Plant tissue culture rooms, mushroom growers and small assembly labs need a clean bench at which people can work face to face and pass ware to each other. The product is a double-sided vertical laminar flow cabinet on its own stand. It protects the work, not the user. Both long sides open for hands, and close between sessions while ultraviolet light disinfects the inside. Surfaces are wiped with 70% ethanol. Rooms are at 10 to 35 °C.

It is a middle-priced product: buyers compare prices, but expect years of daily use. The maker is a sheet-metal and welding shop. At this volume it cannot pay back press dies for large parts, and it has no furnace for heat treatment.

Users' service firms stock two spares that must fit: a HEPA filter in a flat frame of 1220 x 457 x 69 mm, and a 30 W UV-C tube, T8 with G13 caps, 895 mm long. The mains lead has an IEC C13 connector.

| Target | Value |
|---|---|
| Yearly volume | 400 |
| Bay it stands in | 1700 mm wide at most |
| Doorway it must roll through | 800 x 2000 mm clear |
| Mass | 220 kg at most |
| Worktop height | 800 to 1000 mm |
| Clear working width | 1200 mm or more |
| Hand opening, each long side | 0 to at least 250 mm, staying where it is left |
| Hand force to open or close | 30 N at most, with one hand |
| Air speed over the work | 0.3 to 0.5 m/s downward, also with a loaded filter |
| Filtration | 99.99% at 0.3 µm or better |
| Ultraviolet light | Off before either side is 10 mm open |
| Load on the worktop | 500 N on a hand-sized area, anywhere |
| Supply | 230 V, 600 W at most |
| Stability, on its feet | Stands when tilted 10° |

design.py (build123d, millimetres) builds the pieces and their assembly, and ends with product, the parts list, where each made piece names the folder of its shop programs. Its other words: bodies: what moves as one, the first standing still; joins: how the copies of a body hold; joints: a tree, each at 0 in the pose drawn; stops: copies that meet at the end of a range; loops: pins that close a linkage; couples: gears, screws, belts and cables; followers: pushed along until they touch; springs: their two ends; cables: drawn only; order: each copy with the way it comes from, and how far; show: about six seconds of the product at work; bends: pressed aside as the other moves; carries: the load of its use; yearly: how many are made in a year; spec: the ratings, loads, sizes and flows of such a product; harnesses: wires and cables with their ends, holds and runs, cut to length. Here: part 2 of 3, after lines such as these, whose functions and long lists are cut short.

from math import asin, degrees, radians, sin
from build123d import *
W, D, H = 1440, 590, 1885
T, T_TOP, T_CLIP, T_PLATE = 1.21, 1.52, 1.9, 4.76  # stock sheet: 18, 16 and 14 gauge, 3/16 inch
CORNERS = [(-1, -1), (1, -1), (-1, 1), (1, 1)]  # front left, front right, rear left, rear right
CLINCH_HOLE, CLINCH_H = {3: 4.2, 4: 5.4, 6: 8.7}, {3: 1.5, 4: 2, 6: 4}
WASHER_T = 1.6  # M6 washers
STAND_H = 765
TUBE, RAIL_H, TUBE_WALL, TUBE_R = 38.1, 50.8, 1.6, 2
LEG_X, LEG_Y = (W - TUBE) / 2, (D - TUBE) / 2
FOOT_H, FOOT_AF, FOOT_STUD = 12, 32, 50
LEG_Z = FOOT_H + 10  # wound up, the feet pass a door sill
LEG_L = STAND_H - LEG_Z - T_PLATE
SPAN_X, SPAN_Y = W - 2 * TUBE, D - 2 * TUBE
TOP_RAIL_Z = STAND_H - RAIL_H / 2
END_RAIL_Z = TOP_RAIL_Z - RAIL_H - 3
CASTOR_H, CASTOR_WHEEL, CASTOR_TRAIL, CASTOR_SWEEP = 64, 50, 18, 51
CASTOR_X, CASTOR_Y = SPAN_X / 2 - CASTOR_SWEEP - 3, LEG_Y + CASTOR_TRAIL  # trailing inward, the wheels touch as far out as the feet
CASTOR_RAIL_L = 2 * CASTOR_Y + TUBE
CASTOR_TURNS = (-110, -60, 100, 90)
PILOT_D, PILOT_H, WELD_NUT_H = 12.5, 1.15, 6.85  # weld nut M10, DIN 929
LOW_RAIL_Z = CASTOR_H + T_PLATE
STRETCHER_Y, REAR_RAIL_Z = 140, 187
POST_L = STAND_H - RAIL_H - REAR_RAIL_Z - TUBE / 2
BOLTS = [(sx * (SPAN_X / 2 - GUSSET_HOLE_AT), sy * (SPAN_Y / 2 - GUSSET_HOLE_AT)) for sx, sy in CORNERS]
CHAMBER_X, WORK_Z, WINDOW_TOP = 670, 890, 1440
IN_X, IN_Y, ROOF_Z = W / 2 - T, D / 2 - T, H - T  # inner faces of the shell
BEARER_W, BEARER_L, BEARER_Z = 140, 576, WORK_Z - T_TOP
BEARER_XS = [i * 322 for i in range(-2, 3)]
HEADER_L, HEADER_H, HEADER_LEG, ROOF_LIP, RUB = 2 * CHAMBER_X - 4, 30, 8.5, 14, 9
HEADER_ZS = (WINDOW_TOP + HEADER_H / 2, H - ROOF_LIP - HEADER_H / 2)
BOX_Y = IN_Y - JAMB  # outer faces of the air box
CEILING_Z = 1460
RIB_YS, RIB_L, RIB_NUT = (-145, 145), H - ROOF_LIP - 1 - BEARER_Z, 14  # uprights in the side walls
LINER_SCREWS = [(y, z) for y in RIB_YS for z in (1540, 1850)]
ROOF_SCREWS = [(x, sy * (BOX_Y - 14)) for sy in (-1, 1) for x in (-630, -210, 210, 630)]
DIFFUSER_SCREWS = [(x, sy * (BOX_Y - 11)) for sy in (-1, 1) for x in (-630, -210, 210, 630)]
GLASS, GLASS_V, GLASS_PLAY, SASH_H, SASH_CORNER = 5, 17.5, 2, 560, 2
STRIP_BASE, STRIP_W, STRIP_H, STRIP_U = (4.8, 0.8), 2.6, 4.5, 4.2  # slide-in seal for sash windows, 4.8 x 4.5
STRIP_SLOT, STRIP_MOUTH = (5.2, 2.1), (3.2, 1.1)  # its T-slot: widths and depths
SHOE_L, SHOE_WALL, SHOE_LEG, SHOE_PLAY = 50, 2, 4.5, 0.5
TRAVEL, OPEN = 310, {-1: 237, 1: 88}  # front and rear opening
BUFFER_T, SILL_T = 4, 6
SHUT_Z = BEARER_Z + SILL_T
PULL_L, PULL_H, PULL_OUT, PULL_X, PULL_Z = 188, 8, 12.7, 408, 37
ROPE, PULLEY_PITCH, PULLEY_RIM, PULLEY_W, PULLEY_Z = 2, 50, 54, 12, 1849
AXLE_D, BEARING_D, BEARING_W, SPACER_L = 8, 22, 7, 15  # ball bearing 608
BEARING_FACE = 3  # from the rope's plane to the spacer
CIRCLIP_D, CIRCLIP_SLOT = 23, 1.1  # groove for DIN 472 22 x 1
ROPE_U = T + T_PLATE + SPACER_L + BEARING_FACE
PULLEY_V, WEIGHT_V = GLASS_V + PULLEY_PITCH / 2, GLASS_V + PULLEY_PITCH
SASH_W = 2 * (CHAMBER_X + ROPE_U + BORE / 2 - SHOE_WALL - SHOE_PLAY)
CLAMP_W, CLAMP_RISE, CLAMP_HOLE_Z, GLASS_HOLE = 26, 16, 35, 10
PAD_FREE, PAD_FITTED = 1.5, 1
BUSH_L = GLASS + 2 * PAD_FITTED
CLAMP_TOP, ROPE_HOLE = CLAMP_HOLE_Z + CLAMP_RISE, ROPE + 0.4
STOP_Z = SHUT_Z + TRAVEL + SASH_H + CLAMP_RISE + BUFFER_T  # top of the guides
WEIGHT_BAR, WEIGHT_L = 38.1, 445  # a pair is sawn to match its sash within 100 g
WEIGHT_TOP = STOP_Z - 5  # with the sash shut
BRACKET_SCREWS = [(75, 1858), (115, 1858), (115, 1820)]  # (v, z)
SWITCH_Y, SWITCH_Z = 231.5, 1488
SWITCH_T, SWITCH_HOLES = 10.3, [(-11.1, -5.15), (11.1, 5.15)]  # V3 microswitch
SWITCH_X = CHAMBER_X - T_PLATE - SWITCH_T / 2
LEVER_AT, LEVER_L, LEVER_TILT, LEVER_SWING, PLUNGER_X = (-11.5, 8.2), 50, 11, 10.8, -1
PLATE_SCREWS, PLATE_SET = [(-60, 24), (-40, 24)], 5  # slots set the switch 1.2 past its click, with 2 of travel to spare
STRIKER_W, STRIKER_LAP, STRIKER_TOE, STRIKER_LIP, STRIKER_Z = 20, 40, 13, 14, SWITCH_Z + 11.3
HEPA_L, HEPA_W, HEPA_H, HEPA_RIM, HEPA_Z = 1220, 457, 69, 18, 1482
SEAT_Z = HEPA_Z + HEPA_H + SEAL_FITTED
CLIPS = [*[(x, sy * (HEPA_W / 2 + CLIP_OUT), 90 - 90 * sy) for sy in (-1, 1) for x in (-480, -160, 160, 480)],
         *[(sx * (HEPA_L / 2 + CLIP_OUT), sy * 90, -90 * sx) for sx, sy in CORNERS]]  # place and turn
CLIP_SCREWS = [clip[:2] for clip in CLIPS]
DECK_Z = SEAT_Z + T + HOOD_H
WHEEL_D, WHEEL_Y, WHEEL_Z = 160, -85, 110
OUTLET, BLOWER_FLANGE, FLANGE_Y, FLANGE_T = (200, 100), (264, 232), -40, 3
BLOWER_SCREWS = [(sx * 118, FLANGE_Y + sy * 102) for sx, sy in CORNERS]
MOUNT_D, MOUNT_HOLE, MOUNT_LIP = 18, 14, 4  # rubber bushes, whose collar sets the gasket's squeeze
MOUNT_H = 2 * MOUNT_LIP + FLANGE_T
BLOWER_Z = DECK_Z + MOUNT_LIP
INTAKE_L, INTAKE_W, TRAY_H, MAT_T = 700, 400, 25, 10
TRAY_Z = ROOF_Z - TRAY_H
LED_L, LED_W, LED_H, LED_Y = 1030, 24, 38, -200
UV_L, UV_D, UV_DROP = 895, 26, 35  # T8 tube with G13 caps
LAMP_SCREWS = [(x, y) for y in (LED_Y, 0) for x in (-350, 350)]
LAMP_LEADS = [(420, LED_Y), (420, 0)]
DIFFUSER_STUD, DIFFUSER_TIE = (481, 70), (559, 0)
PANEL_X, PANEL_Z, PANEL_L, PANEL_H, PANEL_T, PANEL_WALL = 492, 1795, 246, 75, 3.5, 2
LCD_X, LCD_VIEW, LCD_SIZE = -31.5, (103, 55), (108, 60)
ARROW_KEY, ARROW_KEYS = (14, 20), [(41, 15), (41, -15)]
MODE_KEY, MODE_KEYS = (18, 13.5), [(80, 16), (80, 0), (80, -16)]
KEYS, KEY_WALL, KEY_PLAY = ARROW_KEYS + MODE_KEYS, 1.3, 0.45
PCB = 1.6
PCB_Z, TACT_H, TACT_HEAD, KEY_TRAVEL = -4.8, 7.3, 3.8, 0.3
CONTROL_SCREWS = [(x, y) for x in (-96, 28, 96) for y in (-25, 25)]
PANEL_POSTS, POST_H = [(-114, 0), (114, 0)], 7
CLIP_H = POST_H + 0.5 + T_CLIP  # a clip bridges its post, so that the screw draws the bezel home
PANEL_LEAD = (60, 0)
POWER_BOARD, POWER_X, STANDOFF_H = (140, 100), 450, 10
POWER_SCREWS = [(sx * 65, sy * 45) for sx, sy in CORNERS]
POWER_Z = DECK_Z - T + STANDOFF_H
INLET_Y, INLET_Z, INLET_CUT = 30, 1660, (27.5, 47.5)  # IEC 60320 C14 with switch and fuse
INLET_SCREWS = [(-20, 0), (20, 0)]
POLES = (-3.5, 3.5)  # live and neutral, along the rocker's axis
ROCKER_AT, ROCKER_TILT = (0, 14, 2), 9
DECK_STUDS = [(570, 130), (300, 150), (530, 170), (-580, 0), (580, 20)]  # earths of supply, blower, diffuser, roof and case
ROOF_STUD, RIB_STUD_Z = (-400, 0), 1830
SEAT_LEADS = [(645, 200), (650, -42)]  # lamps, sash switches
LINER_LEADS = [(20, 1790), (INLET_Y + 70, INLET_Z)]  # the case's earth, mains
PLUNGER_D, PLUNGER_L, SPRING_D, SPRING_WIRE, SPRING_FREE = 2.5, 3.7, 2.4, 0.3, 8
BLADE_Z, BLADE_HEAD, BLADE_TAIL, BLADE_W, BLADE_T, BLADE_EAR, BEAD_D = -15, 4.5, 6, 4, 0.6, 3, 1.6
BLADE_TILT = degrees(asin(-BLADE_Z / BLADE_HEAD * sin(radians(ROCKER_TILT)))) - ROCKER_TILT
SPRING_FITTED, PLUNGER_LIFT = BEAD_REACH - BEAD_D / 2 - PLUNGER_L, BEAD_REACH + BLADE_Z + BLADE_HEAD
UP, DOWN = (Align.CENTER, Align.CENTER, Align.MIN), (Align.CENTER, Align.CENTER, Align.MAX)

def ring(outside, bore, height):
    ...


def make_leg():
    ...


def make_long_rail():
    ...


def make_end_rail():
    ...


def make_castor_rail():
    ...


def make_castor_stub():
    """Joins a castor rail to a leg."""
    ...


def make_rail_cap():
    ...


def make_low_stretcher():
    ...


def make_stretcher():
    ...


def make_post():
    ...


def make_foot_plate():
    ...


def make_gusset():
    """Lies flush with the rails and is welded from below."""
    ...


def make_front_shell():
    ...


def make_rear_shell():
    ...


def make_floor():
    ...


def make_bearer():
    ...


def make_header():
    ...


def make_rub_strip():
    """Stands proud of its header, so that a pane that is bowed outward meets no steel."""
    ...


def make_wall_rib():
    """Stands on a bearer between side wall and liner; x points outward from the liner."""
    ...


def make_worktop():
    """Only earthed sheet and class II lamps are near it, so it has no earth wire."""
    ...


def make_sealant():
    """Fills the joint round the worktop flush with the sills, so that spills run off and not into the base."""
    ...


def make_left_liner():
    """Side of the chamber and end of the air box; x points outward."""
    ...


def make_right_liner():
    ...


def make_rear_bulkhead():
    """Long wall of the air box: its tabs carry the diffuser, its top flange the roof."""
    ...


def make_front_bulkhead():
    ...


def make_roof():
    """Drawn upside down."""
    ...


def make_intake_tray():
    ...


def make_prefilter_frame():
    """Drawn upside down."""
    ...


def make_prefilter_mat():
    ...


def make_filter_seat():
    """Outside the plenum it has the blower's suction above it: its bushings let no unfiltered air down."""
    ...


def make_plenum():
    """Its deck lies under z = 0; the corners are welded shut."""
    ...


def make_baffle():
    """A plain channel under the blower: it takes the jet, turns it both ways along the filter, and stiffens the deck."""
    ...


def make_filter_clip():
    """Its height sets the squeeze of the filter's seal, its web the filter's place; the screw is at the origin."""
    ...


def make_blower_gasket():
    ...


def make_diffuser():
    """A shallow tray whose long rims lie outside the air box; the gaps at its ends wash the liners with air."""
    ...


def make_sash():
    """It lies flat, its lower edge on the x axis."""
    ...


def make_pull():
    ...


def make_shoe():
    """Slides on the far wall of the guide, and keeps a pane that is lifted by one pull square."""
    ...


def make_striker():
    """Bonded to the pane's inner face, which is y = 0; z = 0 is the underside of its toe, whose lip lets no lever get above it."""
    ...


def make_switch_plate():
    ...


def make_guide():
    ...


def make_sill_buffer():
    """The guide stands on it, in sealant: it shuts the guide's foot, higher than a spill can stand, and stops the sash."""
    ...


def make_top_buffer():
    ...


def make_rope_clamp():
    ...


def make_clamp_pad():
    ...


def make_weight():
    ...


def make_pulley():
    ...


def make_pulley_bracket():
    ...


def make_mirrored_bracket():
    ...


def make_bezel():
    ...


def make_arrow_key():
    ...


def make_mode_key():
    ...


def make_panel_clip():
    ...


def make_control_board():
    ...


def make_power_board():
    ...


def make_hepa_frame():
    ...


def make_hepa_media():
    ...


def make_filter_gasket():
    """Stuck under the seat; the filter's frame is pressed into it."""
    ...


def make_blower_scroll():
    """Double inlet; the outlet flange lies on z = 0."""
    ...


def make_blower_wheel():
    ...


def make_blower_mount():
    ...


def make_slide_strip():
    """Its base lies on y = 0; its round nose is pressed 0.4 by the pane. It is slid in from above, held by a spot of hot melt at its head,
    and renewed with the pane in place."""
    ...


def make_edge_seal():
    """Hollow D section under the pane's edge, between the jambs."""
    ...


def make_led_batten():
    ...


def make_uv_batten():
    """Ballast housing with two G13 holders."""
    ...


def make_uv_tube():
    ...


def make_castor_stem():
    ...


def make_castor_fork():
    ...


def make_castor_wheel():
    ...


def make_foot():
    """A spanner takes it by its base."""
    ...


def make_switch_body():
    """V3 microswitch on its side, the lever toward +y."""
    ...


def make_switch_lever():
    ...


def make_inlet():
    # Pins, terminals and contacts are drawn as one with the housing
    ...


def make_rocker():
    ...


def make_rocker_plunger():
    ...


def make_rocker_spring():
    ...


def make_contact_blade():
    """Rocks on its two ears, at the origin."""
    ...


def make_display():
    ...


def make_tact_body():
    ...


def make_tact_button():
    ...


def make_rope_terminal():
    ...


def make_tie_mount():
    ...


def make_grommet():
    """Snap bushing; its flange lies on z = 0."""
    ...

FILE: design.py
# ---- Standard parts
def screw(d, length, head, height, socket=0):
    """Socket head, or pan head with a cross recess."""
    with BuildPart() as part:
        Cylinder(head / 2, height, align=UP)
        fillet(part.edges().sort_by(Axis.Z)[-1], 0.5 if height >= d else 0.6 * height)
        Cylinder(d / 2, length, align=DOWN)
        with BuildSketch(Plane.XY.offset(height)):
            if socket:
                RegularPolygon(socket / 2, 6, major_radius=False)
            else:
                Rectangle(d, d / 5)
                Rectangle(d / 5, d)
        extrude(amount=-height / 2, mode=Mode.SUBTRACT)
    return part.part


def sunk_screw(d, length):
    with BuildPart() as part:
        Cone(d / 2, 1.12 * d, 0.62 * d, align=DOWN)
        Cylinder(d / 2, length, align=DOWN)
        with BuildSketch():
            RegularPolygon(d / 3, 6, major_radius=False)
        extrude(amount=-0.4 * d, mode=Mode.SUBTRACT)
    return part.part


def nut(d, across, height, collar=0):
    """A lock nut has its nylon ring in a collar."""
    with BuildPart() as part:
        with BuildSketch():
            RegularPolygon(across / 2, 6, major_radius=False)
        extrude(amount=height)
        Cone(0.48 * across, 0.48 * across + 1.5 * height, height, align=UP, mode=Mode.INTERSECT)
        if collar:
            with Locations((0, 0, height)):
                Cone(0.47 * across, 0.4 * across, collar, align=UP)
        Hole(d / 2)
    return part.part


def clinch_nut(d, body):
    """The body stands on z = 0, the shank in the sheet."""
    with BuildPart() as part:
        Cylinder(body / 2, CLINCH_H[d], align=UP)
        Cylinder(CLINCH_HOLE[d] / 2, 0.9, align=DOWN)
        Hole(d / 2)
    return part.part


def make_weld_nut():
    with BuildPart() as part:
        add(nut(10, 17, WELD_NUT_H))
        Cylinder(PILOT_D / 2, PILOT_H, align=DOWN)
        Hole(5)
    return part.part


def stud(d, length):
    with BuildPart() as part:
        Cylinder(d / 2, length, align=UP)
    return part.part


def make_spring_washer():
    with BuildPart() as washer:
        add(ring(11.8, 6.1, WASHER_T))
        Box(6, 0.5, 2 * WASHER_T, align=(Align.MIN, Align.CENTER, Align.CENTER), mode=Mode.SUBTRACT)
    return washer.part


def make_circlip():
    with BuildPart() as clip:
        with BuildSketch():
            Circle(CIRCLIP_D / 2)
            with Locations((0, -0.5)):
                Circle(9.5, mode=Mode.SUBTRACT)
            with Locations((-4.5, -8.2), (4.5, -8.2)):
                Circle(2)
                Circle(1, mode=Mode.SUBTRACT)
            Rectangle(5.2, CIRCLIP_D, align=(Align.CENTER, Align.MAX), mode=Mode.SUBTRACT)
        extrude(amount=1)
    return clip.part


# ---- Places
FLIP = Rot(180, 0, 0)
PANEL = Pos(PANEL_X, -D / 2, PANEL_Z) * Rot(90, 0, 0)
INLET = Location(Plane((W / 2, INLET_Y, INLET_Z), (0, 1, 0), (1, 0, 0)))
ROCKER = INLET * Pos(*ROCKER_AT) * Rot(0, -ROCKER_TILT, 0)
BLADES = INLET * Pos(*ROCKER_AT) * Pos(0, 0, BLADE_Z) * Rot(0, BLADE_TILT, 0)
GROMMETS = [Pos(*SEAT_LEADS[0], SEAT_Z + T), *[Pos(CHAMBER_X, y, z) * Rot(0, -90, 0) for y, z in LINER_LEADS],
            PANEL * Pos(*PANEL_LEAD, BOX_Y - D / 2 - T) * FLIP, *[Pos(x, y, CEILING_Z + T) for x, y in LAMP_LEADS], Pos(*SEAT_LEADS[1], SEAT_Z + T)]
TIE_MOUNTS = {  # the wires run along a mount's x
    "mains": Pos(575, 80, DECK_Z), "lamps": Pos(585, SEAT_LEADS[0][1], DECK_Z), "blower": Pos(250, 60, DECK_Z), "speed": Pos(290, -42, DECK_Z),
    "sashes": Pos(575, SEAT_LEADS[1][1], DECK_Z), "link": Pos(500, -140, DECK_Z) * Rot(0, 0, 120),
    "bulkhead": Location(Plane((PANEL_X + PANEL_LEAD[0], T - BOX_Y, 1730), (0, 0, -1), (0, 1, 0))),
    "front switch": Location(Plane((CHAMBER_X, -120, SWITCH_Z), (0, 1, 0), (-1, 0, 0))),
    "rear switch": Location(Plane((CHAMBER_X, 120, SWITCH_Z), (0, -1, 0), (-1, 0, 0))),
    "ceiling": Pos(*DIFFUSER_TIE, CEILING_Z + T)}
EARTHS = [*[Pos(x, y, DECK_Z) for x, y in DECK_STUDS], Pos(*DIFFUSER_STUD, CEILING_Z + T), Pos(*ROOF_STUD, ROOF_Z) * FLIP,
          Pos((CHAMBER_X + T + IN_X) / 2, RIB_YS[1] - RIB_NUT, RIB_STUD_Z) * Rot(90, 0, 0)]
FOOT_PLATES = [Pos(sx * x, sy * y, z) for x, y, z in ((LEG_X, LEG_Y, LEG_Z), (CASTOR_X, CASTOR_Y, CASTOR_H)) for sx, sy in CORNERS]


def corner(sx, sy, u, v, z):
    """A point in a corner's guide."""
    return sx * (CHAMBER_X + u), sy * (IN_Y - v), z


def outward(sx, sy, u, v, z):
    """The same, with z turned toward the side wall."""
    return Pos(*corner(sx, sy, u, v, z)) * Rot(0, 90 * sx, 0)


def sash_at(sy):
    return Pos(0, sy * (IN_Y - GLASS_V), SHUT_Z + OPEN[sy]) * Rot(0, 0, 90 + 90 * sy) * Rot(90, 0, 0)


def clamp_at(sx, sy, out=0):
    """On a clamp's bolt, with z toward the user."""
    return sash_at(sy) * Pos(-sx * sy * (CHAMBER_X + ROPE_U), SASH_H - CLAMP_HOLE_Z, out)


def weight_at(sx, sy):
    return Pos(*corner(sx, sy, ROPE_U, WEIGHT_V, WEIGHT_TOP - OPEN[sy]))


def pulley_at(sx, sy):
    return outward(sx, sy, ROPE_U, PULLEY_V, PULLEY_Z) * FLIP


def switch_at(sy, x=SWITCH_X):
    """The middle plane of a switch, or of what lies beside it."""
    return Location(Plane((x, sy * SWITCH_Y, SWITCH_Z), (0, sy, 0), (sy, 0, 0)))


def on_liner(sx, y, z, u):
    """With z turned toward the chamber."""
    return Pos(sx * (CHAMBER_X + u), y, z) * Rot(0, -90 * sx, 0)


def castor_at(i):
    return Pos(CORNERS[i][0] * CASTOR_X, CORNERS[i][1] * CASTOR_Y, CASTOR_H) * Rot(0, 0, CASTOR_TURNS[i])


if __name__ == "__main__":
    leg, long_rail, end_rail, castor_rail, stretcher = make_leg(), make_long_rail(), make_end_rail(), make_castor_rail(), make_stretcher()
    foot_plate, gusset, foot, bearer, header = make_foot_plate(), make_gusset(), make_foot(), make_bearer(), make_header()
    stem, fork, castor_wheel = make_castor_stem(), make_castor_fork(), make_castor_wheel()
    castor_stub, rail_cap = make_castor_stub(), make_rail_cap()
    sash, pull, guide, slide_strip, weight = make_sash(), make_pull(), make_guide(), make_slide_strip(), make_weight()
    shoe, striker, edge_seal, switch_plate = make_shoe(), make_striker(), make_edge_seal(), make_switch_plate()
    wall_rib, rub_strip, mount, mount_sleeve = make_wall_rib(), make_rub_strip(), make_blower_mount(), ring(10, 6.2, MOUNT_H)
    m6x20, large_washer, mount_ring = screw(6, 20, 10, 6, 5), ring(18, 6.4, WASHER_T), ring(MOUNT_D, 10, MOUNT_LIP)
    sill_buffer, top_buffer, washer, circlip = make_sill_buffer(), make_top_buffer(), make_spring_washer(), make_circlip()
    clamp, clamp_pad, pulley, terminal = make_rope_clamp(), make_clamp_pad(), make_pulley(), make_rope_terminal()
    bracket, mirrored_bracket, filter_clip, panel_clip = make_pulley_bracket(), make_mirrored_bracket(), make_filter_clip(), make_panel_clip()
    switch_body, switch_lever, tact_body, tact_button = make_switch_body(), make_switch_lever(), make_tact_body(), make_tact_button()
    arrow_key, mode_key, grommet, tie_mount = make_arrow_key(), make_mode_key(), make_grommet(), make_tie_mount()
    m6x12, m5x20, m4x6, sunk_m3x8 = screw(6, 12, 10, 6, 5), screw(5, 20, 9.5, 2.75, 3), screw(4, 6, 7, 4, 3), sunk_screw(3, 8)
    m4x8, m3x6, m3x14 = screw(4, 8, 8, 3.1), screw(3, 6, 5.6, 2.4), screw(3, 14, 5.6, 2.4)
    short_tapper, long_tapper, earth_stud, axle = screw(2.9, 8, 5.5, 2.4), screw(2.9, 9.5, 5.5, 2.4), stud(4, 16), stud(AXLE_D, 40)
    clinch3, clinch4, clinch6 = clinch_nut(3, 6.3), clinch_nut(4, 7.9), clinch_nut(6, 11)
    weld_nut, thin_nut, earth_nut = make_weld_nut(), nut(6, 10, 3), nut(4, 7, 3.2)
    lock4, lock5, lock8 = nut(4, 7, 3.2, 1.8), nut(5, 8, 4.7, 1.5), nut(8, 13, 6.8, 2.4)
    inner_ring, outer_ring, spacer = ring(12.5, AXLE_D, BEARING_W), ring(BEARING_D, 12.7, BEARING_W), ring(12, 8.2, SPACER_L)
    bush, sleeve, standoff = ring(GLASS_HOLE - 0.2, 5.2, BUSH_L), ring(5, ROPE, 8), ring(4.2, 3, STANDOFF_H)
    rocker_plunger, rocker_spring, contact_blade = make_rocker_plunger(), make_rocker_spring(), make_contact_blade()
    jaw = BUSH_L / 2 + T_TOP
    guide_turns = [Rot(0, 180, 0), Rot(0, 0, 0), Rot(0, 0, 180), Rot(180, 0, 0)]
    assembly = Compound(children=[
        *[Pos(sx * LEG_X, sy * LEG_Y, STAND_H - LEG_L / 2) * Rot(0, 90, 0) * leg for sx, sy in CORNERS],  # Leg
        *[Pos(0, sy * LEG_Y, TOP_RAIL_Z) * long_rail for sy in (-1, 1)],  # Long rail
        *[Pos(sx * LEG_X, 0, z) * Rot(0, 0, 90) * Rot(roll, 0, 0) * end_rail for z, roll in ((TOP_RAIL_Z, 180), (END_RAIL_Z, 0)) for sx in (-1, 1)],  # End rail
        *[Pos(sx * CASTOR_X, 0, LOW_RAIL_Z + RAIL_H / 2) * Rot(0, 0, 90) * castor_rail for sx in (-1, 1)],  # Castor rail
        *[Pos(sx * (SPAN_X / 2 + CASTOR_X + TUBE / 2) / 2, sy * LEG_Y, LOW_RAIL_Z + RAIL_H / 2) * castor_stub for sx, sy in CORNERS],  # Castor stub
        *[Pos(sx * CASTOR_X, sy * CASTOR_RAIL_L / 2, LOW_RAIL_Z + RAIL_H / 2) * Rot(-90 * sy, 0, 0) * rail_cap for sx, sy in CORNERS],  # Rail cap
        Pos(0, STRETCHER_Y, LOW_RAIL_Z + TUBE_R + TUBE / 2) * make_low_stretcher(),  # Low stretcher-1
        Pos(0, LEG_Y, REAR_RAIL_Z) * stretcher,  # Stretcher-1
        Pos(0, LEG_Y, STAND_H - RAIL_H - POST_L / 2) * Rot(0, 0, -90) * Rot(0, 90, 0) * make_post(),  # Post-1
        *[place * foot_plate for place in FOOT_PLATES],  # Foot plate
        *[place * Pos(0, 0, T_PLATE) * weld_nut for place in FOOT_PLATES],  # Weld nut
        *[Pos(sx * SPAN_X / 2, sy * SPAN_Y / 2, STAND_H - T_PLATE) * Rot(0, 0, a) * gusset for (sx, sy), a in zip(CORNERS, (0, 90, 270, 180))],  # Gusset
        *[Pos(sx * LEG_X, sy * LEG_Y, 0) * foot for sx, sy in CORNERS],  # Levelling foot
        *[castor_at(i) * stem for i in range(4)],  # Castor stem
        *[castor_at(i) * fork for i in range(4)],  # Castor fork
        *[castor_at(i) * Pos(CASTOR_TRAIL, 0, CASTOR_WHEEL / 2 - CASTOR_H) * Rot(90, 0, 0) * castor_wheel for i in range(4)],  # Castor wheel
        Pos(0, 0, STAND_H) * make_floor(),  # Floor-1
        *[Pos(x, y, STAND_H + T) * clinch6 for x, y in BOLTS],  # Floor nut
        *[Pos(x, y, STAND_H - T_PLATE) * FLIP * washer for x, y in BOLTS],  # Cabinet washer
        *[Pos(x, y, STAND_H - T_PLATE - WASHER_T) * FLIP * m6x12 for x, y in BOLTS],  # Cabinet screw
        *[Pos(x, 0, BEARER_Z) * FLIP * bearer for x in BEARER_XS],  # Bearer
        Pos(0, 0, STAND_H) * make_front_shell(),  # Front shell-1
        Pos(0, 0, STAND_H) * make_rear_shell(),  # Rear shell-1
        *[Pos(0, sy * IN_Y, z) * Rot(90 * sy, 0, 0) * header for z in HEADER_ZS for sy in (-1, 1)],  # Header
        *[Pos(0, sy * (IN_Y - T - RUB / 2), HEADER_ZS[0]) * rub_strip for sy in (-1, 1)],  # Rub strip
        *[Pos(sx * (CHAMBER_X + T), y, BEARER_Z) * Rot(0, 0, 90 - 90 * sx) * wall_rib for sx in (-1, 1) for y in RIB_YS],  # Wall rib
        *[on_liner(sx, y, z, 2 * T) * FLIP * clinch4 for sx in (-1, 1) for y, z in LINER_SCREWS],  # Rib nut
        *[on_liner(sx, y, z, 0) * m4x8 for sx in (-1, 1) for y, z in LINER_SCREWS],  # Liner screw
        Pos(-CHAMBER_X, 0, BEARER_Z) * Rot(0, 0, 180) * make_left_liner(),  # Left liner-1
        Pos(CHAMBER_X, 0, BEARER_Z) * make_right_liner(),  # Right liner-1
        Pos(0, 0, CEILING_Z + T) * make_front_bulkhead(),  # Front bulkhead-1
        Pos(0, 0, CEILING_Z + T) * make_rear_bulkhead(),  # Rear bulkhead-1
        *[Pos(x, y, CEILING_Z + 2 * T) * clinch4 for x, y in DIFFUSER_SCREWS],  # Diffuser nut
        *[Pos(x, y, ROOF_Z - T) * FLIP * clinch4 for x, y in ROOF_SCREWS],  # Roof nut
        Pos(0, 0, WORK_Z) * FLIP * make_worktop(),  # Worktop-1
        Pos(0, 0, WORK_Z) * FLIP * make_sealant(),  # Sealant-1
        Pos(0, 0, SEAT_Z) * make_filter_seat(),  # Filter seat-1
        *[Pos(x, y, SEAT_Z + T) * clinch6 for x, y in CLIP_SCREWS],  # Seat nut
        Pos(0, 0, DECK_Z) * make_plenum(),  # Plenum-1
        Pos(0, 0, DECK_Z - T) * make_baffle(),  # Baffle-1
        *[Pos(x, y, DECK_Z - T) * FLIP * clinch6 for x, y in BLOWER_SCREWS],  # Deck nut
        Pos(0, 0, HEPA_Z) * make_hepa_frame(),  # HEPA filter frame-1
        Pos(0, 0, HEPA_Z) * make_hepa_media(),  # HEPA filter media-1
        Pos(0, 0, SEAT_Z) * make_filter_gasket(),  # Filter gasket-1
        *[Pos(x, y, SEAT_Z) * Rot(0, 0, turn) * filter_clip for x, y, turn in CLIPS],  # Filter clip
        *[Pos(x, y, SEAT_Z - T_CLIP) * FLIP * m6x12 for x, y in CLIP_SCREWS],  # Clip screw
        Pos(0, 0, DECK_Z) * make_blower_gasket(),  # Blower gasket-1
        Pos(0, 0, BLOWER_Z) * make_blower_scroll(),  # Blower scroll-1
        Pos(0, WHEEL_Y, BLOWER_Z + WHEEL_Z) * Rot(0, 90, 0) * make_blower_wheel(),  # Blower wheel-1
        *[Pos(x, y, DECK_Z) * mount for x, y in BLOWER_SCREWS],  # Blower mount
        *[Pos(x, y, DECK_Z) * mount_sleeve for x, y in BLOWER_SCREWS],  # Mount sleeve
        *[Pos(x, y, BLOWER_Z + FLANGE_T) * mount_ring for x, y in BLOWER_SCREWS],  # Mount ring
        *[Pos(x, y, DECK_Z + MOUNT_H) * large_washer for x, y in BLOWER_SCREWS],  # Blower washer
        *[Pos(x, y, DECK_Z + MOUNT_H + WASHER_T) * m6x20 for x, y in BLOWER_SCREWS],  # Blower screw
        Pos(0, 0, CEILING_Z) * make_diffuser(),  # Diffuser-1
        *[Pos(x, y, CEILING_Z) * FLIP * m4x8 for x, y in DIFFUSER_SCREWS],  # Diffuser screw
        Pos(0, LED_Y, CEILING_Z) * make_led_batten(),  # LED lamp-1
        Pos(0, 0, CEILING_Z) * make_uv_batten(),  # UV batten-1
        Pos(0, 0, CEILING_Z - UV_DROP) * make_uv_tube(),  # UV tube-1
        *[Pos(x, y, CEILING_Z + T) * m4x8 for x, y in LAMP_SCREWS],  # Batten screw
        Pos(0, 0, H) * FLIP * make_roof(),  # Roof-1
        Pos(0, 0, TRAY_Z) * make_intake_tray(),  # Intake tray-1
        *[Pos(x, y, H) * m4x8 for x, y in ROOF_SCREWS],  # Roof screw
        Pos(0, 0, TRAY_Z + T) * make_prefilter_mat(),  # Prefilter mat-1
        Pos(0, 0, TRAY_Z + 2 * T + MAT_T) * FLIP * make_prefilter_frame(),  # Prefilter frame-1
        Pos(0, 0, TRAY_Z + 2 * T + MAT_T) * pull,  # Prefilter pull-1
        *[Pos(*corner(*c, 0, 0, (SHUT_Z + STOP_Z) / 2)) * turn * guide for c, turn in zip(CORNERS, guide_turns)],  # Guide
        *[Pos(*corner(sx, sy, STRIP_U, GLASS_V + s * (GLASS / 2 + GLASS_PLAY + STRIP_SLOT[1]), SHUT_Z)) * Rot(0, 0, 90 - 90 * s * sy) * slide_strip for s in (-1, 1) for sx, sy in CORNERS],  # Slide strip
        *[Pos(*corner(*c, 0, 0, SHUT_Z - SILL_T / 2)) * turn * sill_buffer for c, turn in zip(CORNERS, guide_turns)],  # Sill buffer
        *[Pos(*corner(sx, sy, ROPE_U, GLASS_V, STOP_Z - BUFFER_T)) * Rot(0, 0, 90 - 90 * sx) * top_buffer for sx, sy in CORNERS],  # Top buffer
        *[sash_at(sy) * sash for sy in (-1, 1)],  # Sash
        *[sash_at(sy) * edge_seal for sy in (-1, 1)],  # Edge seal
        *[Pos(sx * SASH_W / 2, sy * (IN_Y - GLASS_V), SHUT_Z + OPEN[sy] + SASH_H / 2 + s * (SASH_H - SHOE_L - 2 * SASH_CORNER) / 2) * Rot(0, 0, 90 - 90 * sx) * shoe for s in (-1, 1) for sx, sy in CORNERS],  # Shoe
        *[Pos(SWITCH_X - 3, sy * (IN_Y - GLASS_V - GLASS / 2), STRIKER_Z + OPEN[sy]) * Rot(0, 0, 90 + 90 * sy) * striker for sy in (-1, 1)],  # Striker
        *[sash_at(-1) * Pos(x, PULL_Z, GLASS / 2) * pull for x in (-PULL_X, PULL_X)],  # Pull
        *[sash_at(1) * Pos(x, PULL_Z, GLASS / 2) * pull for x in (-PULL_X, PULL_X)],  # Clear pull
        *[clamp_at(*c) * Rot(-90, 0, 0) * clamp for c in CORNERS],  # Rope clamp
        *[clamp_at(*c, s * (BUSH_L - PAD_FREE) / 2) * clamp_pad for s in (1, -1) for c in CORNERS],  # Clamp pad
        *[clamp_at(*c, -BUSH_L / 2) * bush for c in CORNERS],  # Glass bush
        *[clamp_at(*c, jaw) * m5x20 for c in CORNERS],  # Clamp screw
        *[clamp_at(*c, -jaw) * FLIP * lock5 for c in CORNERS],  # Clamp nut
        *[clamp_at(*c) * Pos(0, CLAMP_TOP - T_TOP, 0) * Rot(90, 0, 0) * sleeve for c in CORNERS],  # Rope sleeve
        *[weight_at(*c) * weight for c in CORNERS],  # Weight
        *[weight_at(*c) * terminal for c in CORNERS],  # Rope terminal
        *[weight_at(*c) * thin_nut for c in CORNERS],  # Terminal nut
        *[Pos(*corner(s, -s, 0, 0, STOP_Z)) * Rot(0, 0, 90 - 90 * s) * bracket for s in (1, -1)],  # Pulley bracket
        *[Pos(*corner(s, s, 0, 0, STOP_Z)) * Rot(0, 0, 90 - 90 * s) * mirrored_bracket for s in (1, -1)],  # Mirrored bracket
        *[outward(*c, 0, v, z) * FLIP * m4x6 for v, z in BRACKET_SCREWS for c in CORNERS],  # Bracket screw
        *[pulley_at(*c) * pulley for c in CORNERS],  # Pulley
        *[pulley_at(*c) * Pos(0, 0, BEARING_FACE) * circlip for c in CORNERS],  # Circlip
        *[pulley_at(*c) * Pos(0, 0, BEARING_FACE - BEARING_W) * inner_ring for c in CORNERS],  # Inner ring
        *[pulley_at(*c) * Pos(0, 0, BEARING_FACE - BEARING_W) * outer_ring for c in CORNERS],  # Outer ring
        *[outward(*c, T + T_PLATE, PULLEY_V, PULLEY_Z) * spacer for c in CORNERS],  # Pulley spacer
        *[outward(*c, T, PULLEY_V, PULLEY_Z) * axle for c in CORNERS],  # Axle
        *[outward(*c, ROPE_U - BEARING_FACE + BEARING_W, PULLEY_V, PULLEY_Z) * lock8 for c in CORNERS],  # Axle nut
        *[switch_at(sy) * switch_body for sy in (-1, 1)],  # Sash switch
        *[switch_at(sy) * switch_lever for sy in (-1, 1)],  # Switch lever
        *[on_liner(1, sy * (SWITCH_Y + y), SWITCH_Z + z, -T_PLATE - SWITCH_T) * m3x14 for sy in (-1, 1) for y, z in SWITCH_HOLES],  # Switch screw
        *[switch_at(sy, CHAMBER_X - T_PLATE / 2) * switch_plate for sy in (-1, 1)],  # Switch plate
        *[on_liner(1, sy * (SWITCH_Y + y), SWITCH_Z + z, T) * FLIP * clinch4 for sy in (-1, 1) for y, z in PLATE_SCREWS],  # Plate nut
        *[on_liner(1, sy * (SWITCH_Y + y), SWITCH_Z + z, -T_PLATE) * m4x8 for sy in (-1, 1) for y, z in PLATE_SCREWS],  # Plate screw
        PANEL * make_bezel(),  # Bezel-1
        PANEL * Pos(0, 0, PCB_Z) * FLIP * make_control_board(),  # Control board-1
        PANEL * Pos(LCD_X, 0, PCB_Z) * make_display(),  # Display-1
        *[PANEL * Pos(x, y, PCB_Z) * tact_body for x, y in KEYS],  # Key switch
        *[PANEL * Pos(x, y, PCB_Z) * tact_button for x, y in KEYS],  # Key button
        *[PANEL * Pos(x, y, 0) * arrow_key for x, y in ARROW_KEYS],  # Arrow key
        *[PANEL * Pos(x, y, 0) * mode_key for x, y in MODE_KEYS],  # Mode key
        *[PANEL * Pos(x, y, PCB_Z - PCB) * FLIP * short_tapper for x, y in CONTROL_SCREWS],  # Control board screw
        *[PANEL * Pos(x, y, -T - CLIP_H) * panel_clip for x, y in PANEL_POSTS],  # Panel clip
        *[PANEL * Pos(x, y, -T - CLIP_H) * FLIP * long_tapper for x, y in PANEL_POSTS],  # Panel screw
        Pos(POWER_X, 0, POWER_Z) * make_power_board(),  # Power board-1
        *[Pos(POWER_X + x, y, DECK_Z - T) * standoff for x, y in POWER_SCREWS],  # Standoff
        *[Pos(POWER_X + x, y, POWER_Z + PCB) * m3x6 for x, y in POWER_SCREWS],  # Power board screw
        INLET * make_inlet(),  # Mains inlet-1
        ROCKER * make_rocker(),  # Mains rocker-1
        *[ROCKER * Pos(0, y, -SPRING_FITTED) * rocker_spring for y in POLES],  # Rocker spring
        *[ROCKER * Pos(0, y, -SPRING_FITTED) * rocker_plunger for y in POLES],  # Rocker plunger
        *[BLADES * Pos(0, y, 0) * contact_blade for y in POLES],  # Contact blade
        *[INLET * Pos(x, y, -T) * FLIP * clinch3 for x, y in INLET_SCREWS],  # Inlet nut
        *[INLET * Pos(x, y, 3) * sunk_m3x8 for x, y in INLET_SCREWS],  # Inlet screw

        *[place * Pos(0, 0, -T) * earth_stud for place in EARTHS],  # Earth stud
        *[place * earth_nut for place in EARTHS],  # Earth nut
        *[place * Pos(0, 0, 4) * lock4 for place in EARTHS],  # Earth lock nut
        *[place * grommet for place in GROMMETS],  # Grommet
        *[place * tie_mount for place in TIE_MOUNTS.values()],  # Tie mount
    ])


# ---- The product
def each(name, count):
    return [f"{name}-{i + 1}" for i in range(count)]


def made(name, material, finish, **more):
    return {name: {"folder": name.lower().replace(" ", "_"), "material": material, "finish": finish, **more}}


def bought(what, material, finish, grams, **more):
    return {"bought": what, "material": material, "finish": finish, "grams": grams, **more}


def thread(male, d, pitch, z0, z1, x=0):
    return {"male": male, "d": d, "pitch": pitch, "from": [x, 0, z0], "to": [x, 0, z1]}


def put(copies, *moves):
    """A step of assembly; the moves lead from the copies' place outward."""
    return {"put": [copies] if isinstance(copies, str) else copies, **({"path": list(moves)} if moves else {})}


def group(name, steps, *moves):
    return [{"group": name, "steps": steps}, put("@" + name, *moves)]


def joined(kind, pairs):
    return [[a, b, kind] for a, b in pairs]


def point(place, *at):
    return list((place * Pos(*at)).position)


WHITE = "#eceef3 paint"
CASTOR = "low-level machine castor with brake, 50 x 28 nylon, M10 x 25, 120 kg"  # on a sill two must carry the whole; furniture castors do not
HEPA = "HEPA filter 1220 x 457 x 69, 99.999 % at 0.3 um, 130 Pa at 1100 m3/h"
BLOWER = "EC centrifugal blower 160, double inlet, 230 V 330 W, 1150 m3/h at 320 Pa, 0-10 V/PWM input, 10 V output, thermal cut-out"
SWITCH = "lever microswitch V3, plain lever 50 mm, 5 A 250 V"
TACT = "tactile switch 12 x 12 x 7.3, through-hole, square head, 2.6 N"
INLET_UNIT = ("IEC appliance inlet with switch and fuse, C14, 10 A, screwed, fuse T4A; "
              f"compression springs {SPRING_WIRE} x {SPRING_D}, free length {SPRING_FREE}, 9 active coils, 1 N/mm")  # its springs are assumed
SIDES = {-1: "front", 1: "rear"}
ABOVE, BELOW, OUT_OF_TOP = [0, 0, 1], [0, 0, -1], [0, 0, 1150]
THROUGH_WINDOW = [0, -640, 0]
FOUR = list(enumerate(CORNERS, 1))

pieces = {
    **{k: v for name in ("Leg", "Long rail", "End rail", "Castor rail", "Castor stub", "Low stretcher", "Stretcher", "Post", "Foot plate", "Gusset")
       for k, v in made(name, "mild steel S235", WHITE).items()},
    **{k: v for name in ("Front shell", "Rear shell", "Header", "Wall rib", "Left liner", "Right liner", "Front bulkhead",
                         "Rear bulkhead", "Filter seat", "Plenum", "Baffle", "Roof", "Intake tray", "Rail cap")
       for k, v in made(name, "steel DC01", WHITE).items()},
    **made("Floor", "galvanised steel DX51D", WHITE),  # no powder reaches under the bearers
    **made("Bearer", "galvanised steel DX51D", WHITE),
    **made("Worktop", "stainless steel 304", "stainless steel"),
    **made("Diffuser", "stainless steel 304", "stainless steel"),
    **made("Filter clip", "steel DC01", "zinc steel"),
    **made("Blower gasket", "foam", "black foam"),
    **made("Prefilter frame", "aluminium 5052-H32", "aluminium"),
    **made("Guide", "PVC", "#eceef3 plastic"),
    **made("Rub strip", "PVC", "#eceef3 plastic"),
    **made("Shoe", "PA6", "white plastic"),
    **made("Striker", "stainless steel 304", "stainless steel"),
    **made("Switch plate", "mild steel S235", "zinc steel"),
    **made("Sill buffer", "rubber EPDM", "#dfe1e4 rubber"),
    **made("Top buffer", "rubber EPDM", "black rubber"),
    **made("Sash", "soda-lime glass", "clear #a9bcc6 glass"),  # toughened outside the shop after drilling
    **made("Pull", "PC", "white plastic"),
    "Clear pull": made("Pull", "PC", "clear")["Pull"],
    "Prefilter pull": made("Pull", "PC", "white plastic")["Pull"],
    **made("Rope clamp", "stainless steel 304", "stainless steel"),
    **made("Clamp pad", "foam", "black foam"),
    **made("Weight", "mild steel S235", "zinc steel"),
    **made("Pulley", "acetal (POM)", "white plastic"),
    **made("Pulley bracket", "mild steel S235", "zinc steel"),
    **made("Mirrored bracket", "mild steel S235", "zinc steel"),
    **made("Bezel", "ABS", "#c9c7c3 plastic"),
    **made("Arrow key", "ABS", "#17508f plastic"),
    **made("Mode key", "ABS", "#17508f plastic"),
    **made("Panel clip", "steel DC01", "zinc steel"),
    **made("Control board", "FR4", "green"),
    **made("Power board", "FR4", "green"),
    **{name: {"bought": size} for size, names in {
        "ISO4762 M6x12": ("Cabinet screw", "Clip screw"), "ISO4762 M6x20": ("Blower screw",), "STUD M8x40": ("Axle",), "ISO7040 M8": ("Axle nut",),
        "ISO4762 M4x6": ("Bracket screw",), "ISO7380 M5x20": ("Clamp screw",), "ISO7040 M5": ("Clamp nut",),
        "ISO7045 M4x8": ("Diffuser screw", "Batten screw", "Roof screw", "Liner screw", "Plate screw"), "ISO7045 M3x6": ("Power board screw",),
        "ISO7045 M3x14": ("Switch screw",), "ISO10642 M3x8": ("Inlet screw",),
        "TAPPING 2.9x8": ("Control board screw",), "TAPPING 2.9x9.5": ("Panel screw",),
        "CLINCH M6": ("Floor nut", "Seat nut", "Deck nut"), "CLINCH M4": ("Diffuser nut", "Roof nut", "Rib nut", "Plate nut"), "CLINCH M3": ("Inlet nut",),
        "ISO4035 M6": ("Terminal nut",), "ISO4032 M4": ("Earth nut",), "ISO10511 M4": ("Earth lock nut",), "STUD M4x16": ("Earth stud",),
        "STANDOFF M3x10": ("Standoff",), "BEARING 608": ("Inner ring", "Outer ring")}.items() for name in names},
    "Weld nut": bought("hexagon weld nut M10, DIN 929", "mild steel S235", WHITE, 10, threads=[thread(False, 10, 1.5, -PILOT_H, WELD_NUT_H)]),
    "Cabinet washer": bought("spring lock washer M6, DIN 127 B, 6.1 x 11.8 x 1.6", "spring steel", "zinc steel", 1),
    "Blower washer": bought("large washer M6, ISO 7093, 6.4 x 18 x 1.6", "zinc steel", "zinc steel", 3),
    "Blower mount": bought("anti-vibration collar bush 18 x 7, neck 14 x 3, bore 10, 45 Shore A", "rubber EPDM", "black rubber", 1.1),
    "Mount ring": bought("anti-vibration ring 18 x 4, bore 10, 45 Shore A", "rubber EPDM", "black rubber", 0.8),
    "Mount sleeve": bought("round spacer M6 x 11, bore 6.2, outside 10, steel", "zinc steel", "zinc steel", 4),
    "Circlip": bought("bore circlip DIN 472 22 x 1, groove 23 x 1.1", "spring steel", "blackened spring steel", 1.1),
    "Levelling foot": bought("levelling foot with hexagon base 32 AF x 12, stud M10 x 50 with locking patch, 150 kg", "pa6", "black plastic", 45,
                             threads=[thread(True, 10, 1.5, FOOT_H, FOOT_H + FOOT_STUD)]),
    "Castor stem": bought(CASTOR, "zinc steel", "blackened steel", 45, threads=[thread(True, 10, 1.5, 0, 25)]),
    "Castor fork": bought(CASTOR, "zinc steel", "black paint", 100),
    "Castor wheel": bought(CASTOR, "pa6", "black plastic", 58),
    "HEPA filter frame": bought(HEPA, "aluminium", "aluminium", 2600),
    "HEPA filter media": bought(HEPA, "glass-fibre paper", "white paper", 2400),
    "Filter gasket": bought("self-adhesive EPDM foam tape 14 x 10, soft, closed cell, 3.3 m", "foam", "black foam", 55),
    "Prefilter mat": bought("washable polyester filter fleece G3, 690 x 390 x 10, 25 Pa at 1.5 m/s", "polyester fleece", "white felt", 65),
    "Slide strip": bought("slide-in seal for sliding sashes 4.8 x 4.5, soft urethane foam in a polyethylene liner", "foam", "#c8cacd foam", 4),
    "Edge seal": bought("self-adhesive hollow D seal 5 x 5, soft silicone, UV-blocking tint", "silicone", "clear #a9bcc6 rubber", 15),
    "Sealant": bought("silane-modified polyurethane clean-room sealant, UV-stabilised, grey", "polyurethane", "#b9babb rubber", 20),
    "Blower scroll": bought(BLOWER, "galvanised steel", "zinc steel", 2600),
    "Blower wheel": bought(BLOWER, "galvanised steel", "zinc steel", 2400),
    "LED lamp": bought("batten luminaire 1030 mm with LED lamp, 230 V 16 W, class II, two M4 inserts", "pc", "white plastic", 260,
                       threads=[thread(False, 4, 0.7, 0, -9, x) for x, _ in LAMP_SCREWS[:2]]),
    "UV batten": bought("T8 batten with G13 holders and electronic ballast, 230 V, class II", "pc", "white plastic", 380,
                        threads=[thread(False, 4, 0.7, 0, -9, x) for x, _ in LAMP_SCREWS[2:]]),
    "UV tube": bought("UV-C germicidal tube lamp T8 G13, 30 W, 253.7 nm", "quartz glass", "#e4eaf0 frosted glass", 130),
    "Glass bush": bought("round spacer M5 x 7, bore 5.2, outside 9.8, nylon", "pa6", "white plastic", 0.3),
    "Rope sleeve": bought("swaged stop sleeve for wire rope 2 mm", "copper", "copper", 1),
    "Rope terminal": bought("swaged threaded terminal M6 for wire rope 2 mm", "stainless steel 316", "stainless steel", 7, threads=[thread(True, 6, 1, -14, 8)]),
    "Pulley spacer": bought("round spacer M8 x 15, bore 8.2, outside 12, steel", "zinc steel", "zinc steel", 7),
    "Sash switch": bought(SWITCH, "pbt", "black plastic", 8),
    "Switch lever": bought(SWITCH, "stainless steel 304", "stainless steel", 1),
    "Display": bought("graphic LCD module 192 x 96, SPI, 108 x 60, 5 V 0.4 W, backlit", "glass", "#5f9fb8 plastic", 60),
    "Key switch": bought(TACT, "pa6", "black plastic", 1),
    "Key button": bought(TACT, "pom", "grey plastic", 0.2),
    "Mains inlet": bought(INLET_UNIT, "pa6", "black plastic", 28),
    "Mains rocker": bought(INLET_UNIT, "pc", "red plastic", 1.5),
    "Rocker plunger": bought(INLET_UNIT, "pa6", "white plastic", 0.03),
    "Contact blade": bought(INLET_UNIT, "copper", "silver", 0.3),
    "Rocker spring": bought(INLET_UNIT, "spring steel", "spring steel", 0.04),
    "Grommet": bought("nylon snap bushing, hole 14, bore 11.5, for sheet to 1.6", "pa6", "black plastic", 0.4, flexible=True),
    "Tie mount": bought("self-adhesive mount for ties, 20 x 20, nylon", "pa6", "white plastic", 1),
}

key_caps = each("Arrow key", 2) + each("Mode key", 3)
brackets = ["Mirrored bracket-2", "Pulley bracket-1", "Pulley bracket-2", "Mirrored bracket-1"]
liners = ["Left liner-1", "Right liner-1"]
bulkheads = ["Front bulkhead-1", "Rear bulkhead-1"]
shells = ["Front shell-1", "Rear shell-1"]
pulls = {-1: each("Pull", 2), 1: each("Clear pull", 2)}
bodies = {"frame": ["Floor-1"], "blower": ["Blower wheel-1"], "rocker": ["Mains rocker-1", *each("Rocker spring", 2)],
          "prefilter": ["Prefilter frame-1", "Prefilter mat-1", "Prefilter pull-1"]}
joints = [
    {"name": "blower", "type": "hinge", "on": "frame", "moves": "blower", "at": [0, WHEEL_Y, BLOWER_Z + WHEEL_Z], "axis": [-1, 0, 0]},
    {"name": "rocker", "type": "hinge", "on": "frame", "moves": "rocker", "at": point(ROCKER, 0, 0, 0), "axis": ABOVE, "range": [0, 2 * ROCKER_TILT],
     "holds_by": ["Rocker plunger-1", "Contact blade-1"]},
    {"name": "prefilter", "type": "slide", "on": "frame", "moves": "prefilter", "at": [0, 0, TRAY_Z], "axis": ABOVE, "range": [0, 40], "loose": True}]
stops, couples, followers, ropes = [], [], [], []  # each rope, 7 x 19, carries half a sash
for n, sy in enumerate(SIDES, 1):
    name, ends = f"{SIDES[sy]} sash", (2 * n - 1, 2 * n)
    bodies[name] = [f"Sash-{n}", f"Edge seal-{n}", f"Striker-{n}", *pulls[sy], *[f"{p}-{i + 4}" for i in ends for p in ("Clamp pad", "Shoe")],
                    *[f"{p}-{i}" for i in ends for p in ("Rope clamp", "Clamp pad", "Glass bush", "Clamp screw", "Clamp nut", "Rope sleeve", "Shoe")]]
    bodies[f"{SIDES[sy]} lever"] = [f"Switch lever-{n}"]
    joints += [
        {"name": name, "type": "slide", "on": "frame", "moves": name, "at": point(sash_at(sy), 0, SASH_H / 2, 0), "axis": ABOVE,
         "range": [-OPEN[sy], TRAVEL - OPEN[sy]], "holds_by": [f"Slide strip-{2 * n}", f"Sash-{n}"]},
        {"name": f"{SIDES[sy]} lever", "type": "hinge", "on": "frame", "moves": f"{SIDES[sy]} lever",
         "at": point(switch_at(sy), *LEVER_AT, 0), "axis": [-sy, 0, 0], "range": [0, LEVER_SWING]}]
    stops += [{"joint": name, "at": -OPEN[sy], "between": [f"Sash-{n}", f"Sill buffer-{2 * n}"]},
              {"joint": name, "at": TRAVEL - OPEN[sy], "between": [f"Rope clamp-{2 * n}", f"Top buffer-{2 * n}"]}]
    followers.append({"joint": f"{SIDES[sy]} lever", "between": [f"Switch lever-{n}", f"Striker-{n}"], "toward": -1})
for i, (sx, sy) in FOUR:
    sash_name, radius = f"{SIDES[sy]} sash", PULLEY_PITCH / 2
    bodies |= {f"weight {i}": [f"Weight-{i}", f"Rope terminal-{i}", f"Terminal nut-{i}"], f"pulley {i}": [f"Pulley-{i}", f"Outer ring-{i}", f"Circlip-{i}"],
               f"swivel {i}": [f"Castor fork-{i}"], f"wheel {i}": [f"Castor wheel-{i}"], f"foot {i}": [f"Levelling foot-{i}"]}
    joints += [
        {"name": f"weight {i}", "type": "slide", "on": "frame", "moves": f"weight {i}", "at": point(weight_at(sx, sy), 0, 0, -WEIGHT_L / 2),
         "axis": BELOW, "range": [-OPEN[sy], TRAVEL - OPEN[sy]]},
        {"name": f"pulley {i}", "type": "hinge", "on": "frame", "moves": f"pulley {i}", "at": corner(sx, sy, ROPE_U, PULLEY_V, PULLEY_Z), "axis": [sy, 0, 0]},
        {"name": f"foot {i}", "type": "screw", "on": "frame", "moves": f"foot {i}", "at": [sx * LEG_X, sy * LEG_Y, LEG_Z], "axis": ABOVE, "pitch": 1.5,
         "range": [-25 * 360, (LEG_Z - FOOT_H) / 1.5 * 360], "comes_out": True},
        {"name": f"swivel {i}", "type": "hinge", "on": "frame", "moves": f"swivel {i}", "at": point(castor_at(i - 1), 0, 0, 0), "axis": ABOVE},
        {"name": f"wheel {i}", "type": "hinge", "on": f"swivel {i}", "moves": f"wheel {i}",
         "at": point(castor_at(i - 1), CASTOR_TRAIL, 0, CASTOR_WHEEL / 2 - CASTOR_H), "axis": point(Rot(0, 0, CASTOR_TURNS[i - 1]), 0, 1, 0)}]
    couples.append({"follows": f"weight {i}", "drive": sash_name, "ratio": 1, "cable": True})  # the rope also turns the pulley
    ropes.append({"d": ROPE, "finish": "stainless steel", "through": [
        [sash_name, point(clamp_at(sx, sy), 0, CLAMP_TOP - T_TOP, 0), ABOVE],
        ["frame", corner(sx, sy, ROPE_U, GLASS_V, PULLEY_Z), ABOVE],
        ["frame", corner(sx, sy, ROPE_U, PULLEY_V, PULLEY_Z + radius), [0, -sy, 0]],
        ["frame", corner(sx, sy, ROPE_U, WEIGHT_V, PULLEY_Z), BELOW],
        [f"weight {i}", point(weight_at(sx, sy), 0, 0, 24), BELOW]]})
KEY_NAMES = ["up key", "down key", "fan key", "light key", "UV key"]
for i, (name, cap, at) in enumerate(zip(KEY_NAMES, key_caps, KEYS), 1):
    bodies[name] = [cap, f"Key button-{i}"]
    joints.append({"name": name, "type": "slide", "on": "frame", "moves": name, "at": point(PANEL, *at, 0), "axis": [0, 1, 0], "range": [0, KEY_TRAVEL]})
loops, springs, stem_axis = [], [], list(ROCKER.z_axis.direction)
for i, y in enumerate(POLES, 1):
    bodies |= {f"plunger {i}": [f"Rocker plunger-{i}"], f"blade {i}": [f"Contact blade-{i}"]}
    joints += [
        {"name": f"plunger {i}", "type": "slide", "on": "rocker", "moves": f"plunger {i}", "at": point(ROCKER, 0, y, -SPRING_FITTED),
         "axis": stem_axis, "range": [0, PLUNGER_LIFT]},
        {"name": f"blade {i}", "type": "hinge", "on": "frame", "moves": f"blade {i}", "at": point(BLADES, 0, y, 0), "axis": BELOW, "range": [0, 2 * BLADE_TILT]}]
    stops += [{"joint": f"blade {i}", "at": at, "between": [f"Contact blade-{i}", "Mains inlet-1"]} for at in (0, 2 * BLADE_TILT)]
    loops.append({"between": ["rocker", f"blade {i}"], "type": "slot", "at": point(BLADES, 0, y, BLADE_HEAD), "axis": ABOVE, "along": stem_axis})
    followers.append({"joint": f"plunger {i}", "between": [f"Rocker plunger-{i}", f"Contact blade-{i}"], "toward": -1})
    springs.append({"copy": f"Rocker spring-{i}", "from": ["rocker", point(ROCKER, 0, y, 0)], "to": [f"plunger {i}", point(ROCKER, 0, y, -SPRING_FITTED)]})

joins = [
    # MIG on the stand. Case and air box are two weldments, each spot and stitch welded and coated by itself;
    # the air box's seams are shut with sealant, so that no long weld warps the filter's seat
    *joined("weld", [(f"Leg-{i}", rail) for i, (sx, sy) in FOUR for rail in (
        f"Long rail-{1 + (sy > 0)}", f"End rail-{1 + (sx > 0)}", f"End rail-{3 + (sx > 0)}", f"Castor stub-{i}", f"Foot plate-{i}")]),
    *joined("weld", [(f"{p}-{i}", f"Castor rail-{1 + (sx > 0)}") for i, (sx, sy) in FOUR for p in ("Castor stub", "Rail cap")]),
    *joined("weld", [(f"Gusset-{i}", rail) for i, (sx, sy) in FOUR for rail in (f"Long rail-{1 + (sy > 0)}", f"End rail-{1 + (sx > 0)}")]),
    *joined("weld", [*zip(each("Weld nut", 8), each("Foot plate", 8)), *[(f"Foot plate-{i + 4}", f"Castor rail-{1 + (sx > 0)}") for i, (sx, sy) in FOUR]]),
    *joined("weld", [("Low stretcher-1", "Castor rail-1"), ("Low stretcher-1", "Castor rail-2"), ("Stretcher-1", "Leg-3"), ("Stretcher-1", "Leg-4"),
                     ("Post-1", "Stretcher-1"), ("Post-1", "Long rail-2")]),
    *joined("weld", [("Floor-1", p) for p in each("Bearer", 5) + shells]),
    *joined("weld", [shells, *zip(2 * shells, each("Header", 4)), ("Roof-1", "Intake tray-1")]),
    *joined("weld", [(f"Wall rib-{i + 1}", p) for i in range(4) for p in (shells[i // 2], f"Bearer-{1 + 4 * (i // 2)}")]),
    *joined("weld", [("Filter seat-1", p) for p in ("Plenum-1", *liners, *bulkheads)]),
    *joined("weld", [("Plenum-1", "Baffle-1"), *[(a, b) for a in liners for b in bulkheads]]),
    # Nuts, studs and standoffs are clinched; the diffuser's stud is of hardened stainless steel
    *joined("press", [("Floor-1", p) for p in each("Floor nut", 4)] + [("Filter seat-1", p) for p in each("Seat nut", 12)]),
    *joined("press", [("Plenum-1", p) for p in each("Deck nut", 4) + each("Standoff", 4) + each("Earth stud", 5)]),
    *joined("press", [(f"Wall rib-{i // 2 + 1}", f"Rib nut-{i + 1}") for i in range(8)] + [("Right liner-1", p) for p in each("Plate nut", 4)]),
    *joined("press", [("Diffuser-1", "Earth stud-6"), ("Roof-1", "Earth stud-7"), ("Wall rib-4", "Earth stud-8")]),
    *joined("press", [*zip(2 * shells[1:], each("Inlet nut", 2)), *zip(brackets, each("Axle", 4))]),
    *joined("press", [(bulkheads[i // 4], f"{p}-{i + 1}") for i in range(8) for p in ("Diffuser nut", "Roof nut")]),
    # Sealant along the jambs, glass adhesive on the panes, thread locker on castors and on screws
    # without a lock washer or nut; these are not drawn
    *joined("glue", [("Worktop-1", p) for p in each("Bearer", 5)]),
    *joined("glue", [("Sealant-1", p) for p in ("Worktop-1", *shells, *liners, *each("Sill buffer", 4))]),
    *joined("glue", [(f"Guide-{i}", p) for i, (sx, sy) in FOUR for p in (liners[sx > 0], shells[sy > 0], f"Sill buffer-{i}")]),
    *joined("glue", zip(2 * each("Guide", 4), each("Slide strip", 8))),
    *joined("glue", [*zip(each("Rub strip", 2), each("Header", 2)), ("Filter gasket-1", "Filter seat-1"), ("Blower gasket-1", "Plenum-1")]),
    *joined("glue", [(f"Sill buffer-{i}", f"Bearer-{3 + 2 * sx}") for i, (sx, sy) in FOUR] + list(zip(each("Top buffer", 4), brackets))),
    *joined("glue", [(f"Sash-{n}", p) for n, sy in enumerate(SIDES, 1) for p in (*pulls[sy], f"Edge seal-{n}", f"Striker-{n}")]),
    *joined("glue", [(f"Sash-{1 + i // 2 % 2}", f"Shoe-{i + 1}") for i in range(8)]),
    *joined("glue", zip(each("Tie mount", 10), ["Plenum-1"] * 6 + ["Front bulkhead-1"] + ["Right liner-1"] * 2 + ["Diffuser-1"])),
    *joined("glue", [("Prefilter frame-1", "Prefilter mat-1"), ("Prefilter frame-1", "Prefilter pull-1")]),
    *joined("press", [*zip(each("Pulley", 4), each("Outer ring", 4)), *zip(key_caps, each("Key button", 5))]),
    *joined("solder", [("Control board-1", p) for p in ("Display-1", *each("Key switch", 5))]),  # the display's pins are left out
    ["UV tube-1", "UV batten-1", "snap"],  # a quarter turn locks its pins in sprung contacts
    *joined("snap", [*zip(each("Circlip", 4), each("Pulley", 4)),
                     *zip(each("Grommet", 7), ["Filter seat-1", *2 * liners[1:], "Front bulkhead-1", "Diffuser-1", "Diffuser-1", "Filter seat-1"])]),
]


def clamp_steps(i, sy):
    # The rope comes with its terminal, is threaded through the clamp, and the sleeve is then swaged on it
    return [put(f"Glass bush-{i}", [0, 10 * sy, 0]), put(f"Clamp pad-{i}", [0, 10 * sy, 0]), put(f"Clamp pad-{i + 4}", [0, -10 * sy, 0]),
            *group(f"clamp {i}", [put(f"Rope clamp-{i}"), put(f"Rope sleeve-{i}", [30, 0, 0])], [0, 0, 60]),
            put(f"Clamp screw-{i}", [0, 20 * sy, 0]), put(f"Clamp nut-{i}", [0, -15 * sy, 0])]


def bracket_steps(i, sx, sy):
    # Done above the corner, with the rope in the groove as the pulley goes under its hood
    out, back = [45 * sx, 0, 0], [-45 * sx, 0, 0]
    return [put(brackets[i - 1]), put(f"Axle-{i}", back), put(f"Top buffer-{i}", [0, 0, -10]), put(f"Pulley spacer-{i}", out),
            *group(f"pulley {i}", [put(f"Pulley-{i}"), put([f"Inner ring-{i}", f"Outer ring-{i}"], back), put(f"Circlip-{i}", back)], out),
            put(f"Axle nut-{i}", out)]


def sash_steps(n, sy):
    shoes = [put([f"Shoe-{i}", f"Shoe-{i + 4}"], [20 * sx, 0, 0]) for i, sx in ((2 * n - 1, -1), (2 * n, 1))]
    return [put(f"Sash-{n}"), *shoes, put(f"Edge seal-{n}", [0, 0, -10]), put(f"Striker-{n}", [0, -10 * sy, 0]),
            *clamp_steps(2 * n - 1, sy), *clamp_steps(2 * n, sy)]


def switch_steps(n, sy):
    back = [-30, 0, 0]
    return [*group(f"switch {n}", [put(f"Switch plate-{n}"), put([f"Sash switch-{n}", f"Switch lever-{n}"], back),
                                   put(each("Switch screw", 2 * n)[-2:], back)], [0, -30 * sy, 0], [-40, 0, 0], [0, 0, -480], THROUGH_WINDOW),
            put(each("Plate screw", 2 * n)[-2:], back, [0, 0, -480], THROUGH_WINDOW)]


def shell_steps(n, sy):
    """The half's side wall lies toward sy along x."""
    ribs = [s for i in (2 * n - 1, 2 * n) for s in group(f"rib {i}", [
        put(f"Wall rib-{i}"), put(each("Rib nut", 2 * i)[-2:], [10 * sy, 0, 0]), *[put("Earth stud-8", [0, 30, 0])] * (i == 4)], [-30 * sy, 0, 0])]
    return [put(shells[n - 1]), put([f"Header-{n}", f"Header-{n + 2}"], [0, -30 * sy, 0]), *ribs]


def bulkhead_steps(n):
    return [put(bulkheads[n]), put(each("Diffuser nut", 8)[4 * n:4 * n + 4], [0, 0, 10]), put(each("Roof nut", 8)[4 * n:4 * n + 4], [0, 0, -10])]
